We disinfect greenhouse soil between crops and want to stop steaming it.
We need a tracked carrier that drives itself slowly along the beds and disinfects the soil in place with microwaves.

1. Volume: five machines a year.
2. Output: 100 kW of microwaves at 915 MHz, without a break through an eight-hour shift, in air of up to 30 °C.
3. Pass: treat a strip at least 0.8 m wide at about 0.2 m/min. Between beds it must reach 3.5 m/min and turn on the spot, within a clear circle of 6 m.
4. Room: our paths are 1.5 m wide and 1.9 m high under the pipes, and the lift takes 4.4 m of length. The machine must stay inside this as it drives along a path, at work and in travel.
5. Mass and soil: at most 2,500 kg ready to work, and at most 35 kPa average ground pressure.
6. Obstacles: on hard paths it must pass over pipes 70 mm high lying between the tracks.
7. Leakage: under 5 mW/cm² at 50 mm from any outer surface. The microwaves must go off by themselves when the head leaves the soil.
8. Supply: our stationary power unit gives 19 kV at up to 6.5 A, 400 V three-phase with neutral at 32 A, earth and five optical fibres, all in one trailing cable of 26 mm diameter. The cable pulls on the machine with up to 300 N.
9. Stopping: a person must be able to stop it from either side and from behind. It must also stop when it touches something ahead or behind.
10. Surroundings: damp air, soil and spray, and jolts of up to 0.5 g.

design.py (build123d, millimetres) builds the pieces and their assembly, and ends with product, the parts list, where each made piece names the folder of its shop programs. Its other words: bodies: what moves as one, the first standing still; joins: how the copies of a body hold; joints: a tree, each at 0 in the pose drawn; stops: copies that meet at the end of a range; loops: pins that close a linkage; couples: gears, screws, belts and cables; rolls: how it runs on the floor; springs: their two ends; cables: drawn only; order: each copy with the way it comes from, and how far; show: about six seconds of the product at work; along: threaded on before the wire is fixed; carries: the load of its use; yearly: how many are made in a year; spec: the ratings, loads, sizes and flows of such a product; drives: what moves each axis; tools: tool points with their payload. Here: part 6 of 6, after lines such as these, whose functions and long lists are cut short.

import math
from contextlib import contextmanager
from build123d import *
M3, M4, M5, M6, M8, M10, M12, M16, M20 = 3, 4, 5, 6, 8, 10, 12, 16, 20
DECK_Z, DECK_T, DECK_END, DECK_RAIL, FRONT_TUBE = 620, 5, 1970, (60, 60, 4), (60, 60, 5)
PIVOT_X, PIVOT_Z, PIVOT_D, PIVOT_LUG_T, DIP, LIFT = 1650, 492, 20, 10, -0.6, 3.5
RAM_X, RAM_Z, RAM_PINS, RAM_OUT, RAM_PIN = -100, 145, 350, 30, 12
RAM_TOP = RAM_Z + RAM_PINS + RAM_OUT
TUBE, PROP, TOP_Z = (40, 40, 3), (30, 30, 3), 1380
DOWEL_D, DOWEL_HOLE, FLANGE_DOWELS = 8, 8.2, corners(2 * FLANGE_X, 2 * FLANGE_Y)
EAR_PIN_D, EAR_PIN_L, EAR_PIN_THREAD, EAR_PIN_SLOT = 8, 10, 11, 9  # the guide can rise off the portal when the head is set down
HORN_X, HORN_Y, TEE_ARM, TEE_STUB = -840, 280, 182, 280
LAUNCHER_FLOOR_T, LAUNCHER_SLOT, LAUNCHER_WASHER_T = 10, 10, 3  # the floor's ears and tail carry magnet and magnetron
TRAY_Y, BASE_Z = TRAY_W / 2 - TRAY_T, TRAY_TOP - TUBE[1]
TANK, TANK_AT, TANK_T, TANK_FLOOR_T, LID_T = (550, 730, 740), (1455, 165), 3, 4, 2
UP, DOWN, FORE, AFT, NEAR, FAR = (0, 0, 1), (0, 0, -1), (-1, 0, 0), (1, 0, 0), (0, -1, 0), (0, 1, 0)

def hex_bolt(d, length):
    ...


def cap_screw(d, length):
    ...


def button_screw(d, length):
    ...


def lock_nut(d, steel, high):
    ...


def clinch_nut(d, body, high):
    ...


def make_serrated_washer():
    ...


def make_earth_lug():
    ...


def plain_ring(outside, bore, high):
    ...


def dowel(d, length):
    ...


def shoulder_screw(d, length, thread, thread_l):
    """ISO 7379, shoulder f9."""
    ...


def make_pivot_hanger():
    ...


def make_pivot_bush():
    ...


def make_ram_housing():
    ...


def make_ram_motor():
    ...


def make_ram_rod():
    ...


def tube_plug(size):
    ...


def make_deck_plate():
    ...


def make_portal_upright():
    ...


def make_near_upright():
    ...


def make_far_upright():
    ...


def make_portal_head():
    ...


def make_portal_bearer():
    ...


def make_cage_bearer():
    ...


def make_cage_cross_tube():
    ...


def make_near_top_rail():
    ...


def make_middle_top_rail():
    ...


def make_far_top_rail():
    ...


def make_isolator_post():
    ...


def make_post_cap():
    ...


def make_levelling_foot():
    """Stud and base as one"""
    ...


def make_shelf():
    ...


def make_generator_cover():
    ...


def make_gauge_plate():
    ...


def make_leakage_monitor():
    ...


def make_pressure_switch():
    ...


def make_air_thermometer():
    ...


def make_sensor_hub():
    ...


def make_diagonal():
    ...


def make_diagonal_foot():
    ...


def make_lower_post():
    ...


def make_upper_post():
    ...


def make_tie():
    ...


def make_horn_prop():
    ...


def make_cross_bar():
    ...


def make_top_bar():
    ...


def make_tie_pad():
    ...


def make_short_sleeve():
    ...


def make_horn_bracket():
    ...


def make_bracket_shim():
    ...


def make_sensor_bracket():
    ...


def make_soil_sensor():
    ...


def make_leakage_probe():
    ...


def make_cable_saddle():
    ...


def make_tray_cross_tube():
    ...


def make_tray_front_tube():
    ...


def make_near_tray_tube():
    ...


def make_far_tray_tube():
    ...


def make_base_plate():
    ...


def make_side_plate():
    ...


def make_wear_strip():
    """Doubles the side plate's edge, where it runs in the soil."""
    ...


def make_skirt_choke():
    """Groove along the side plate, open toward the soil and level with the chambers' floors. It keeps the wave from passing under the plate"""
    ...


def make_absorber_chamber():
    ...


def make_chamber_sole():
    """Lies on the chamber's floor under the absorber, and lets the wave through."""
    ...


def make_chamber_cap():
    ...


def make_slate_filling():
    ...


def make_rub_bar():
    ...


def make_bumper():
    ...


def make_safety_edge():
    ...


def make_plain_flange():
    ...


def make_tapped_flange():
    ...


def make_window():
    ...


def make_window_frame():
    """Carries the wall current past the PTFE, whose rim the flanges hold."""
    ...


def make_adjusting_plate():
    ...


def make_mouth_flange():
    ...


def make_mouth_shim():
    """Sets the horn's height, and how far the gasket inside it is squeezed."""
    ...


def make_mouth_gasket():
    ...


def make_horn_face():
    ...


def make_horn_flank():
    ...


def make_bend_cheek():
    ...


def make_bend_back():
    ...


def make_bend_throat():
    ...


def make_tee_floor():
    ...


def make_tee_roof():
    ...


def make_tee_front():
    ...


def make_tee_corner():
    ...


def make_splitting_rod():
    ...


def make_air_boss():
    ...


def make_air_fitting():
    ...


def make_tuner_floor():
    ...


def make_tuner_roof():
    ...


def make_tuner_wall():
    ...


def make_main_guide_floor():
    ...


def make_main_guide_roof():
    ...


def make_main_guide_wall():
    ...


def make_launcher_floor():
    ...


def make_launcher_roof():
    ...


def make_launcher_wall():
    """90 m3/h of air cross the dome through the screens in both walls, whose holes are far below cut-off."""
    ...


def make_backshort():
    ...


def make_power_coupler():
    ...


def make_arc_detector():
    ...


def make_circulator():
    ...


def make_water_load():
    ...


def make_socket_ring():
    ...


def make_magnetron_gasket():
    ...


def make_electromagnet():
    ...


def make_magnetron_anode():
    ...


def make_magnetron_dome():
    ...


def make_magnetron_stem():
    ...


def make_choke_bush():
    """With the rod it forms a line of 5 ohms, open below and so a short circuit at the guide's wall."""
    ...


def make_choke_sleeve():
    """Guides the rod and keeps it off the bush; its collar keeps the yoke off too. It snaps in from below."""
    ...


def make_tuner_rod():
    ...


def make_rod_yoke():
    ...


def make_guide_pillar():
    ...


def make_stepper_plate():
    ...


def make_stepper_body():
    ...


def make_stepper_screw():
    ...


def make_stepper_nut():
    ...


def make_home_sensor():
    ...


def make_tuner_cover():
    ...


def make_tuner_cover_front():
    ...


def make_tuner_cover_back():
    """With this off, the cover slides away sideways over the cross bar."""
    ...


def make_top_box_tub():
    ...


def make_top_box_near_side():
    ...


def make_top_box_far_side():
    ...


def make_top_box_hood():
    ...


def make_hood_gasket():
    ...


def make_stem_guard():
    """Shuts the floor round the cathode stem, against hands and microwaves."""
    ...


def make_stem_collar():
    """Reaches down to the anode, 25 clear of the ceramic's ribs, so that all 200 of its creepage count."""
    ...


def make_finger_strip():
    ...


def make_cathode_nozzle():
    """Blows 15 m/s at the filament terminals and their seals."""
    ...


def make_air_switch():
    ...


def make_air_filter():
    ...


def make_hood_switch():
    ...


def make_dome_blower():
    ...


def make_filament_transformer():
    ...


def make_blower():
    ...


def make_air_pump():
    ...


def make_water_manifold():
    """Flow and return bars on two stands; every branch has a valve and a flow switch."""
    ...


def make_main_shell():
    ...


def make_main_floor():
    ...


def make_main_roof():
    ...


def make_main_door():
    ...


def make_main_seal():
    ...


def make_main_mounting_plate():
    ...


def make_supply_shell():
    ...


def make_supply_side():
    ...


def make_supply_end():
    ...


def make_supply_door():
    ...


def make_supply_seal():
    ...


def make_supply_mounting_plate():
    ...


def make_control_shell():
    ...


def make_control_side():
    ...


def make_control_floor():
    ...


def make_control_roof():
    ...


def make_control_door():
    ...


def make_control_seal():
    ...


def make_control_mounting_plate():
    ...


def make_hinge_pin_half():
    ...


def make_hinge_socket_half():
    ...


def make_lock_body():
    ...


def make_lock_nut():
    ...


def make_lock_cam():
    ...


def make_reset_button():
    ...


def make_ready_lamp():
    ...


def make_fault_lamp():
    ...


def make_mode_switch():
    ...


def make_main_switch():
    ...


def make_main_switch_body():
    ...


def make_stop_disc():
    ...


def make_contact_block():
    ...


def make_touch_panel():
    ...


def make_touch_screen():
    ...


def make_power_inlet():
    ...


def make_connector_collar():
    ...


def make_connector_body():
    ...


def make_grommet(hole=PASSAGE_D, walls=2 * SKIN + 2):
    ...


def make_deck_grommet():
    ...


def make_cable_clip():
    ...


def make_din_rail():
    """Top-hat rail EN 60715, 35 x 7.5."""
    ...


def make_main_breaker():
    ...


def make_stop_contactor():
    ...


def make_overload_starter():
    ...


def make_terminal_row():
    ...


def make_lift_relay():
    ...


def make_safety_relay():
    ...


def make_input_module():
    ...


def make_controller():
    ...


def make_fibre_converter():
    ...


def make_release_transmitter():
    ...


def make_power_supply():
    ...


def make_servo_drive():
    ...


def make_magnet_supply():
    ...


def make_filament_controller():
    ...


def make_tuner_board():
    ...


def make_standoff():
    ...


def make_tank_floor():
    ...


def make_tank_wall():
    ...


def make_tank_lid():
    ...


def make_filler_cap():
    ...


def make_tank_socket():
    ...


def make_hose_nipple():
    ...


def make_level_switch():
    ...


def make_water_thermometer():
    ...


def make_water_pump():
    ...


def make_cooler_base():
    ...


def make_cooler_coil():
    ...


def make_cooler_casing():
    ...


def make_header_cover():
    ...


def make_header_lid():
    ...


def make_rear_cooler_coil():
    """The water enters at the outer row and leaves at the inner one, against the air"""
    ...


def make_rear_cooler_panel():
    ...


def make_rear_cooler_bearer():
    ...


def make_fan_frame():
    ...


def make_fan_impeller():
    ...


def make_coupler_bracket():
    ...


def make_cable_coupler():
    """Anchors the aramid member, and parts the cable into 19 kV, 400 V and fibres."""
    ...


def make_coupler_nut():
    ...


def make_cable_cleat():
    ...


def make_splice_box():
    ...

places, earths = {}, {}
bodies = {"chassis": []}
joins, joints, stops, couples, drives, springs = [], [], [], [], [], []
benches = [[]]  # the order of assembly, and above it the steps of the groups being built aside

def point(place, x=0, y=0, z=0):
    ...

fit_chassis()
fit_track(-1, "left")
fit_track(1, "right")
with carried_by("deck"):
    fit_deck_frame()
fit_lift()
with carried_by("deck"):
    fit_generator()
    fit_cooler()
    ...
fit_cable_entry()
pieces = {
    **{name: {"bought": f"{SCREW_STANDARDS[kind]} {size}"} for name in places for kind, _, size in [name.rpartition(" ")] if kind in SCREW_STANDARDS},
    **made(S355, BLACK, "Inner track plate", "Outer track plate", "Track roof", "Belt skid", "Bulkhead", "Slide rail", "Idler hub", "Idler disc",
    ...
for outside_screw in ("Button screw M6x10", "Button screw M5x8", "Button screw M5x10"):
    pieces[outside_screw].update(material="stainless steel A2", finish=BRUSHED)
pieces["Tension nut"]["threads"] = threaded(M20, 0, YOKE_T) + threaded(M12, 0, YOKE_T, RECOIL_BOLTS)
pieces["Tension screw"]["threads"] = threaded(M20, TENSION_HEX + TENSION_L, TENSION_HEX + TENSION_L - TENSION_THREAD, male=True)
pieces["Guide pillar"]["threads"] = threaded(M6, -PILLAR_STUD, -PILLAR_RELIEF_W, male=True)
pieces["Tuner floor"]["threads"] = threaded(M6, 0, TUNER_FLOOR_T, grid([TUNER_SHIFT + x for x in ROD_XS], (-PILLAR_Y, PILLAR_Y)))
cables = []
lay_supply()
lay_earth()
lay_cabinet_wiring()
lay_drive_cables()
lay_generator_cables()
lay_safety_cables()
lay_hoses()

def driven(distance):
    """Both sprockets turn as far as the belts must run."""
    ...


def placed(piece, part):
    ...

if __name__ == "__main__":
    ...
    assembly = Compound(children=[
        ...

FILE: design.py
        *placed("Pivot hanger", make_pivot_hanger()),  # Pivot hanger
        *placed("Deck plate", make_deck_plate()),  # Deck plate
        *placed("Clinch nut M8", clinch_nut(M8, 12.7, 5.5)),  # Clinch nut M8
        *placed("Portal upright", make_portal_upright()),  # Portal upright
        *placed("Portal bearer", make_portal_bearer()),  # Portal bearer

        *placed("Portal head", make_portal_head()),  # Portal head
        *placed("Short sleeve", make_short_sleeve()),  # Short sleeve
        *placed("Isolator post", make_isolator_post()),  # Isolator post
        *placed("Post cap", make_post_cap()),  # Post cap
        *placed("Near upright", make_near_upright()),  # Near upright
        *placed("Far upright", make_far_upright()),  # Far upright
        *placed("Cage bearer", make_cage_bearer()),  # Cage bearer
        *placed("Near top rail", make_near_top_rail()),  # Near top rail
        *placed("Far top rail", make_far_top_rail()),  # Far top rail
        *placed("Cage cross tube", make_cage_cross_tube()),  # Cage cross tube
        *placed("Middle top rail", make_middle_top_rail()),  # Middle top rail
        *placed("Serrated washer", make_serrated_washer()),  # Serrated washer
        *placed("Earth lug", make_earth_lug()),  # Earth lug
        *placed("Deck grommet", make_deck_grommet()),  # Deck grommet
        *placed("Pivot bush", make_pivot_bush()),  # Pivot bush
        *placed("Frame plug", tube_plug(TUBE)),  # Frame plug
        *placed("Pivot pin", shoulder_screw(PIVOT_D, 70, M16, 22)),  # Pivot pin
        *placed("Lock nut M16", lock_nut(M16, 14.8, 19.6)),  # Lock nut M16
        *placed("Ram housing", make_ram_housing()),  # Ram housing
        *placed("Ram motor", make_ram_motor()),  # Ram motor
        *placed("Ram rod", make_ram_rod()),  # Ram rod
        *placed("Ram pin", shoulder_screw(RAM_PIN, 50, M10, 16)),  # Ram pin
        *placed("Lock nut M10", lock_nut(M10, 8.4, 11.4)),  # Lock nut M10
        *placed("Launcher floor", make_launcher_floor()),  # Launcher floor
        *placed("Launcher wall", make_launcher_wall()),  # Launcher wall
        *placed("Launcher roof", make_launcher_roof()),  # Launcher roof
        *placed("Tapped flange", make_tapped_flange()),  # Tapped flange
        *placed("Backshort", make_backshort()),  # Backshort
        *placed("Dowel 8x24", dowel(DOWEL_D, 24)),  # Dowel 8x24
        *placed("Arc detector", make_arc_detector()),  # Arc detector
        *placed("Heavy washer M6", plain_ring(17, 6.4, LAUNCHER_WASHER_T)),  # Heavy washer M6
        *placed("Ear pin", shoulder_screw(EAR_PIN_D, EAR_PIN_L, M6, EAR_PIN_THREAD)),  # Ear pin
        *placed("Cap screw M6x10", cap_screw(M6, 10)),  # Cap screw M6x10
        *placed("Dome blower", make_dome_blower()),  # Dome blower
        *placed("Air filter", make_air_filter()),  # Air filter
        *placed("Levelling foot", make_levelling_foot()),  # Levelling foot
        *placed("Circulator", make_circulator()),  # Circulator
        *placed("Water load", make_water_load()),  # Water load
        *placed("Bolt M10x30", hex_bolt(M10, 30)),  # Bolt M10x30
        *placed("Main guide floor", make_main_guide_floor()),  # Main guide floor
        *placed("Main guide wall", make_main_guide_wall()),  # Main guide wall
        *placed("Main guide roof", make_main_guide_roof()),  # Main guide roof
        *placed("Power coupler", make_power_coupler()),  # Power coupler
        *placed("Socket ring", make_socket_ring()),  # Socket ring
        *placed("Magnetron gasket", make_magnetron_gasket()),  # Magnetron gasket
        *placed("Electromagnet", make_electromagnet()),  # Electromagnet
        *placed("Bolt M10x25", hex_bolt(M10, 25)),  # Bolt M10x25
        *placed("Magnetron anode", make_magnetron_anode()),  # Magnetron anode
        *placed("Magnetron dome", make_magnetron_dome()),  # Magnetron dome
        *placed("Magnetron stem", make_magnetron_stem()),  # Magnetron stem
        *placed("Cooler coil", make_cooler_coil()),  # Cooler coil
        *placed("Cooler base", make_cooler_base()),  # Cooler base
        *placed("Cap screw M6x12", cap_screw(M6, 12)),  # Cap screw M6x12
        *placed("Cooler casing", make_cooler_casing()),  # Cooler casing
        *placed("Button screw M6x10", button_screw(M6, 10)),  # Button screw M6x10
        *placed("Header cover", make_header_cover()),  # Header cover
        *placed("Header lid", make_header_lid()),  # Header lid
        *placed("Fan frame", make_fan_frame()),  # Fan frame
        *placed("Fan impeller", make_fan_impeller()),  # Fan impeller
        *placed("Rear cooler coil", make_rear_cooler_coil()),  # Rear cooler coil
        *placed("Rear cooler bearer", make_rear_cooler_bearer()),  # Rear cooler bearer
        *placed("Rear cooler panel", make_rear_cooler_panel()),  # Rear cooler panel
        *placed("Water pump", make_water_pump()),  # Water pump
        *placed("Bolt M8x20", hex_bolt(M8, 20)),  # Bolt M8x20
        *placed("Tank floor", make_tank_floor()),  # Tank floor
        *placed("Tank wall", make_tank_wall()),  # Tank wall
        *placed("Clinch nut M6", clinch_nut(M6, 11, 4)),  # Clinch nut M6
        *placed("Tank socket", make_tank_socket()),  # Tank socket
        *placed("Hose nipple", make_hose_nipple()),  # Hose nipple
        *placed("Level switch", make_level_switch()),  # Level switch
        *placed("Water thermometer", make_water_thermometer()),  # Water thermometer
        *placed("Tank lid", make_tank_lid()),  # Tank lid
        *placed("Filler cap", make_filler_cap()),  # Filler cap
        *placed("Generator cover", make_generator_cover()),  # Generator cover
        *placed("Gauge plate", make_gauge_plate()),  # Gauge plate
        *placed("Leakage monitor", make_leakage_monitor()),  # Leakage monitor
        *placed("Pressure switch", make_pressure_switch()),  # Pressure switch
        *placed("Air thermometer", make_air_thermometer()),  # Air thermometer
        *placed("Sensor hub", make_sensor_hub()),  # Sensor hub
        *placed("Near tray tube", make_near_tray_tube()),  # Near tray tube
        *placed("Tray front tube", make_tray_front_tube()),  # Tray front tube
        *placed("Tray cross tube", make_tray_cross_tube()),  # Tray cross tube
        *placed("Far tray tube", make_far_tray_tube()),  # Far tray tube
        *placed("Sensor bracket", make_sensor_bracket()),  # Sensor bracket
        *placed("Diagonal foot", make_diagonal_foot()),  # Diagonal foot
        *placed("Lower post", make_lower_post()),  # Lower post
        *placed("Tie", make_tie()),  # Tie
        *placed("Tie pad", make_tie_pad()),  # Tie pad
        *placed("Upper post", make_upper_post()),  # Upper post
        *placed("Diagonal", make_diagonal()),  # Diagonal
        *placed("Horn prop", make_horn_prop()),  # Horn prop
        *placed("Horn bracket", make_horn_bracket()),  # Horn bracket
        *placed("Cross bar", make_cross_bar()),  # Cross bar
        *placed("Top bar", make_top_bar()),  # Top bar
        *placed("Base plate", make_base_plate()),  # Base plate
        *placed("Absorber chamber", make_absorber_chamber()),  # Absorber chamber
        *placed("Rub bar", make_rub_bar()),  # Rub bar
        *placed("Chamber cap", make_chamber_cap()),  # Chamber cap
        *placed("Chamber sole", make_chamber_sole()),  # Chamber sole
        *placed("Slate filling", make_slate_filling()),  # Slate filling
        *placed("Side plate", make_side_plate()),  # Side plate
        *placed("Skirt choke", make_skirt_choke()),  # Skirt choke
        *placed("Wear strip", make_wear_strip()),  # Wear strip
        *placed("Bumper", make_bumper()),  # Bumper
        *placed("Safety edge", make_safety_edge()),  # Safety edge
        *placed("Leakage probe", make_leakage_probe()),  # Leakage probe
        *placed("Cap screw M5x10", cap_screw(M5, 10)),  # Cap screw M5x10
        *placed("Soil sensor", make_soil_sensor()),  # Soil sensor
        *placed("Cable saddle", make_cable_saddle()),  # Cable saddle
        *placed("Cap screw M6x20", cap_screw(M6, 20)),  # Cap screw M6x20
        *placed("Bolt M10x90", hex_bolt(M10, 90)),  # Bolt M10x90
        *placed("Washer M10", plain_ring(20, 10.5, 2)),  # Washer M10
        *placed("Bolt M10x100", hex_bolt(M10, 100)),  # Bolt M10x100
        *placed("Tuner floor", make_tuner_floor()),  # Tuner floor
        *placed("Tuner wall", make_tuner_wall()),  # Tuner wall
        *placed("Tuner roof", make_tuner_roof()),  # Tuner roof
        *placed("Plain flange", make_plain_flange()),  # Plain flange
        *placed("Dowel 8x40", dowel(DOWEL_D, 40)),  # Dowel 8x40
        *placed("Air boss", make_air_boss()),  # Air boss
        *placed("Air fitting", make_air_fitting()),  # Air fitting
        *placed("Choke bush", make_choke_bush()),  # Choke bush
        *placed("Cap screw M5x16", cap_screw(M5, 16)),  # Cap screw M5x16
        *placed("Choke sleeve", make_choke_sleeve()),  # Choke sleeve
        *placed("Guide pillar", make_guide_pillar()),  # Guide pillar
        *placed("Tuner rod", make_tuner_rod()),  # Tuner rod
        *placed("Rod yoke", make_rod_yoke()),  # Rod yoke
        *placed("Stepper nut", make_stepper_nut()),  # Stepper nut
        *placed("Cap screw M3x16", cap_screw(M3, 16)),  # Cap screw M3x16
        *placed("Stepper plate", make_stepper_plate()),  # Stepper plate
        *placed("Home sensor", make_home_sensor()),  # Home sensor
        *placed("Stepper body", make_stepper_body()),  # Stepper body
        *placed("Stepper screw", make_stepper_screw()),  # Stepper screw
        *placed("Tuner cover", make_tuner_cover()),  # Tuner cover
        *placed("Clinch nut M5", clinch_nut(M5, 8.7, 2)),  # Clinch nut M5
        *placed("Tuner cover front", make_tuner_cover_front()),  # Tuner cover front
        *placed("Tuner cover back", make_tuner_cover_back()),  # Tuner cover back
        *placed("Button screw M5x8", button_screw(M5, 8)),  # Button screw M5x8
        *placed("Mouth shim", make_mouth_shim()),  # Mouth shim
        *placed("Mouth gasket", make_mouth_gasket()),  # Mouth gasket
        *placed("Bracket shim", make_bracket_shim()),  # Bracket shim
        *placed("Mouth flange", make_mouth_flange()),  # Mouth flange
        *placed("Horn flank", make_horn_flank()),  # Horn flank
        *placed("Horn face", make_horn_face()),  # Horn face
        *placed("Adjusting plate", make_adjusting_plate()),  # Adjusting plate
        *placed("Window frame", make_window_frame()),  # Window frame
        *placed("Window", make_window()),  # Window
        *placed("Tee floor", make_tee_floor()),  # Tee floor
        *placed("Tee front", make_tee_front()),  # Tee front
        *placed("Tee corner", make_tee_corner()),  # Tee corner
        *placed("Tee roof", make_tee_roof()),  # Tee roof
        *placed("Splitting rod", make_splitting_rod()),  # Splitting rod
        *placed("Bend cheek", make_bend_cheek()),  # Bend cheek
        *placed("Bend back", make_bend_back()),  # Bend back
        *placed("Bend throat", make_bend_throat()),  # Bend throat
        *placed("Bolt M10x50", hex_bolt(M10, 50)),  # Bolt M10x50
        *placed("Bolt M10x40", hex_bolt(M10, 40)),  # Bolt M10x40
        *placed("Top box tub", make_top_box_tub()),  # Top box tub
        *placed("Top box near side", make_top_box_near_side()),  # Top box near side
        *placed("Top box far side", make_top_box_far_side()),  # Top box far side
        *placed("Hood switch", make_hood_switch()),  # Hood switch
        *placed("Air switch", make_air_switch()),  # Air switch
        *placed("Stem guard", make_stem_guard()),  # Stem guard
        *placed("Stem collar", make_stem_collar()),  # Stem collar
        *placed("Finger strip", make_finger_strip()),  # Finger strip
        *placed("Filament transformer", make_filament_transformer()),  # Filament transformer
        *placed("Cathode nozzle", make_cathode_nozzle()),  # Cathode nozzle
        *placed("Shelf", make_shelf()),  # Shelf
        *placed("Blower", make_blower()),  # Blower
        *placed("Air pump", make_air_pump()),  # Air pump
        *placed("Water manifold", make_water_manifold()),  # Water manifold
        *placed("Hood gasket", make_hood_gasket()),  # Hood gasket
        *placed("Top box hood", make_top_box_hood()),  # Top box hood
        *placed("Button screw M5x10", button_screw(M5, 10)),  # Button screw M5x10
        *placed("Main shell", make_main_shell()),  # Main shell
        *placed("Main floor", make_main_floor()),  # Main floor
        *placed("Main roof", make_main_roof()),  # Main roof
        *placed("Hinge pin half", make_hinge_pin_half()),  # Hinge pin half
        *placed("Main mounting plate", make_main_mounting_plate()),  # Main mounting plate
        *placed("DIN rail", make_din_rail()),  # DIN rail
        *placed("Fibre converter", make_fibre_converter()),  # Fibre converter
        *placed("Release transmitter", make_release_transmitter()),  # Release transmitter
        *placed("Power supply", make_power_supply()),  # Power supply
        *placed("Controller", make_controller()),  # Controller
        *placed("Servo drive", make_servo_drive()),  # Servo drive
        *placed("Magnet supply", make_magnet_supply()),  # Magnet supply
        *placed("Filament controller", make_filament_controller()),  # Filament controller
        *placed("Supply shell", make_supply_shell()),  # Supply shell
        *placed("Supply side", make_supply_side()),  # Supply side
        *placed("Supply end", make_supply_end()),  # Supply end
        *placed("Supply mounting plate", make_supply_mounting_plate()),  # Supply mounting plate
        *placed("Main breaker", make_main_breaker()),  # Main breaker
        *placed("Overload starter", make_overload_starter()),  # Overload starter
        *placed("Stop contactor", make_stop_contactor()),  # Stop contactor
        *placed("Terminal row", make_terminal_row()),  # Terminal row
        *placed("Lift relay", make_lift_relay()),  # Lift relay
        *placed("Main switch", make_main_switch()),  # Main switch
        *placed("Main switch body", make_main_switch_body()),  # Main switch body
        *placed("Grommet", make_grommet()),  # Grommet
        *placed("Control shell", make_control_shell()),  # Control shell
        *placed("Control side", make_control_side()),  # Control side
        *placed("Control floor", make_control_floor()),  # Control floor
        *placed("Control roof", make_control_roof()),  # Control roof
        *placed("Control mounting plate", make_control_mounting_plate()),  # Control mounting plate
        *placed("Standoff", make_standoff()),  # Standoff
        *placed("Tuner board", make_tuner_board()),  # Tuner board
        *placed("Input module", make_input_module()),  # Input module
        *placed("Safety relay", make_safety_relay()),  # Safety relay
        *placed("Lock nut M8", lock_nut(M8, 6.8, 9.2)),  # Lock nut M8
        *placed("Control door", make_control_door()),  # Control door
        *placed("Hinge socket half", make_hinge_socket_half()),  # Hinge socket half
        *placed("Control seal", make_control_seal()),  # Control seal
        *placed("Lock body", make_lock_body()),  # Lock body
        *placed("Lock nut", make_lock_nut()),  # Lock nut
        *placed("Lock cam", make_lock_cam()),  # Lock cam
        *placed("Stop disc", make_stop_disc()),  # Stop disc
        *placed("Reset button", make_reset_button()),  # Reset button
        *placed("Ready lamp", make_ready_lamp()),  # Ready lamp
        *placed("Mode switch", make_mode_switch()),  # Mode switch
        *placed("Fault lamp", make_fault_lamp()),  # Fault lamp
        *placed("Contact block", make_contact_block()),  # Contact block
        *placed("Supply door", make_supply_door()),  # Supply door
        *placed("Supply seal", make_supply_seal()),  # Supply seal
        *placed("Power inlet", make_power_inlet()),  # Power inlet
        *placed("Cap screw M5x12", cap_screw(M5, 12)),  # Cap screw M5x12
        *placed("Cable clip", make_cable_clip()),  # Cable clip
        *placed("Connector collar", make_connector_collar()),  # Connector collar
        *placed("Connector body", make_connector_body()),  # Connector body
        *placed("Main door", make_main_door()),  # Main door
        *placed("Main seal", make_main_seal()),  # Main seal
        *placed("Touch panel", make_touch_panel()),  # Touch panel
        *placed("Touch screen", make_touch_screen()),  # Touch screen
        *placed("Cap screw M4x8", cap_screw(M4, 8)),  # Cap screw M4x8
        *placed("Coupler bracket", make_coupler_bracket()),  # Coupler bracket
        *placed("Cap screw M6x16", cap_screw(M6, 16)),  # Cap screw M6x16
        *placed("Cable coupler", make_cable_coupler()),  # Cable coupler
        *placed("Coupler nut", make_coupler_nut()),  # Coupler nut
        *placed("Cable cleat", make_cable_cleat()),  # Cable cleat
        *placed("Splice box", make_splice_box()),  # Splice box
    ])

product = {
    "name": "Tracked microwave soil disinfector",
    "yearly": 5,
    "pieces": pieces,
    "bodies": bodies,
    "joins": joins,
    "joints": joints,
    "stops": stops,
    "springs": springs,
    "loops": [{"between": ["ram rod", "deck"], "at": [RAM_X, 0, RAM_TOP], "axis": FAR}],
    "couples": couples,
    "drives": drives,
    "rolls": {"along": FORE, "wheels": []},
    "tools": [{"on": "Base plate-1", "at": [HORN_X, 0, BASE_Z], "payload_kg": 0},  # the head carries nothing
              {"on": "Tank floor-1", "at": [*TANK_AT, DECK_Z + TANK[2] / 2], "payload_kg": 280}],  # the water
    "carries": [{"on": ["Tank floor-1"], "newtons": 2750}],
    # Supply rails, all from the trailing cable:
    #   19 kV, 6.5 A      coupler - top box - filament transformer's secondary - cathode; back by anode, launcher, earth lead and screen
    #   400 V 3~N, 19 A   coupler - CEE inlet - main switch - main breaker (25 A, residual current) - terminal row
    #   400 V, stopped    main breaker - two stop contactors in series - terminal row; for the servo drives alone
    #   24 V, 20 A        power supply in the main cabinet, behind the breaker; the lift's share passes the contactors
    # Loads and inputs:
    #   track motors (2.4 A, 7 A peak)         a servo drive each (9 A peak); orange cable to the M23 socket
    #   brakes (24 V, 0.9 A) and encoders      the same drives' brake outputs and feedback inputs; black cable into the brake cover
    #   lift ram (24 V, 7.5 A)                 lift relay (10 A), behind both contactors' 24 V poles; its coils and the Hall feedback on a lead to the controller
    #   pump (1.8 A), three fans (7.2 A)       two fused ways of the terminal row and two overload starters (9 A), on a lead to the controller; no stop cuts them
    #   the fans' thermal contacts             in series with their starter's coil, on two more cores of the fan cable, which loops from motor to motor
    #   blower, air pump (1 A)                 fused ways of the terminal row, through the supply cabinet's glands; no stop cuts them
    #   electromagnet (5 A), filament (115 A)  magnet supply; filament controller and transformer; no stop cuts them
    #   dome blower (24 V, 1.7 A)              24 V supply; the pressure switch proves its air
    #   tuner steppers (1 A), home sensors     tuner board, on a 24 V lead of its own; one seven-core cable a rod
    #   power coupler, flow, water returns     input module, through the control cabinet's upper glands
    #   tank level and temperature             controller, through the main cabinet's back
    #   three stop buttons, both edges         safety relay: drops both contactors, which sets the brakes, and the release
    #   hood and air switches, leakage monitor safety relay: drops the release
    #   soil sensors, leakage probes           sensor hub and safety bus; the release needs all four gaps under 10 and all four probes quiet
    #   arc detector                           straight on the release transmitter, which goes dark in 10 us
    # The 19 kV is on only while the release transmitter lights its own fibre. The controller can shut it off, but cannot hold it on.
    # It keeps the magnet's field until the anode current reads nothing, and water and air for ten minutes more.
    "cables": cables,
    "order": benches[0],
    "show": [{"move": {"head lift": LIFT}, "seconds": 1.2},
             {"move": driven(600), "seconds": 1.5},
             {"move": {"head lift": 0}, "seconds": 1.2},
             {"move": {"tuner rod 1": 45, "tuner rod 2": 20, "tuner rod 3": 60}, "seconds": 0.8},
             {"move": {**driven(1000), "tuner rod 1": 25, "tuner rod 2": 50, "tuner rod 3": 30,
                       "cooler fan": 1440, "rear cooler fan 1": 1440, "rear cooler fan 2": 1440}, "seconds": 2.5, "steady": True}],
    "spec": {"grams": 1750000, "size": [3935, None, 1615], "volts": 400, "watts": 8600,
             "flows": [{"of": "water", "bar": 0, "in": point(places["Hose nipple"][1], z=38), "out": point(places["Hose nipple"][0], z=38), "bore": 13}]},
}
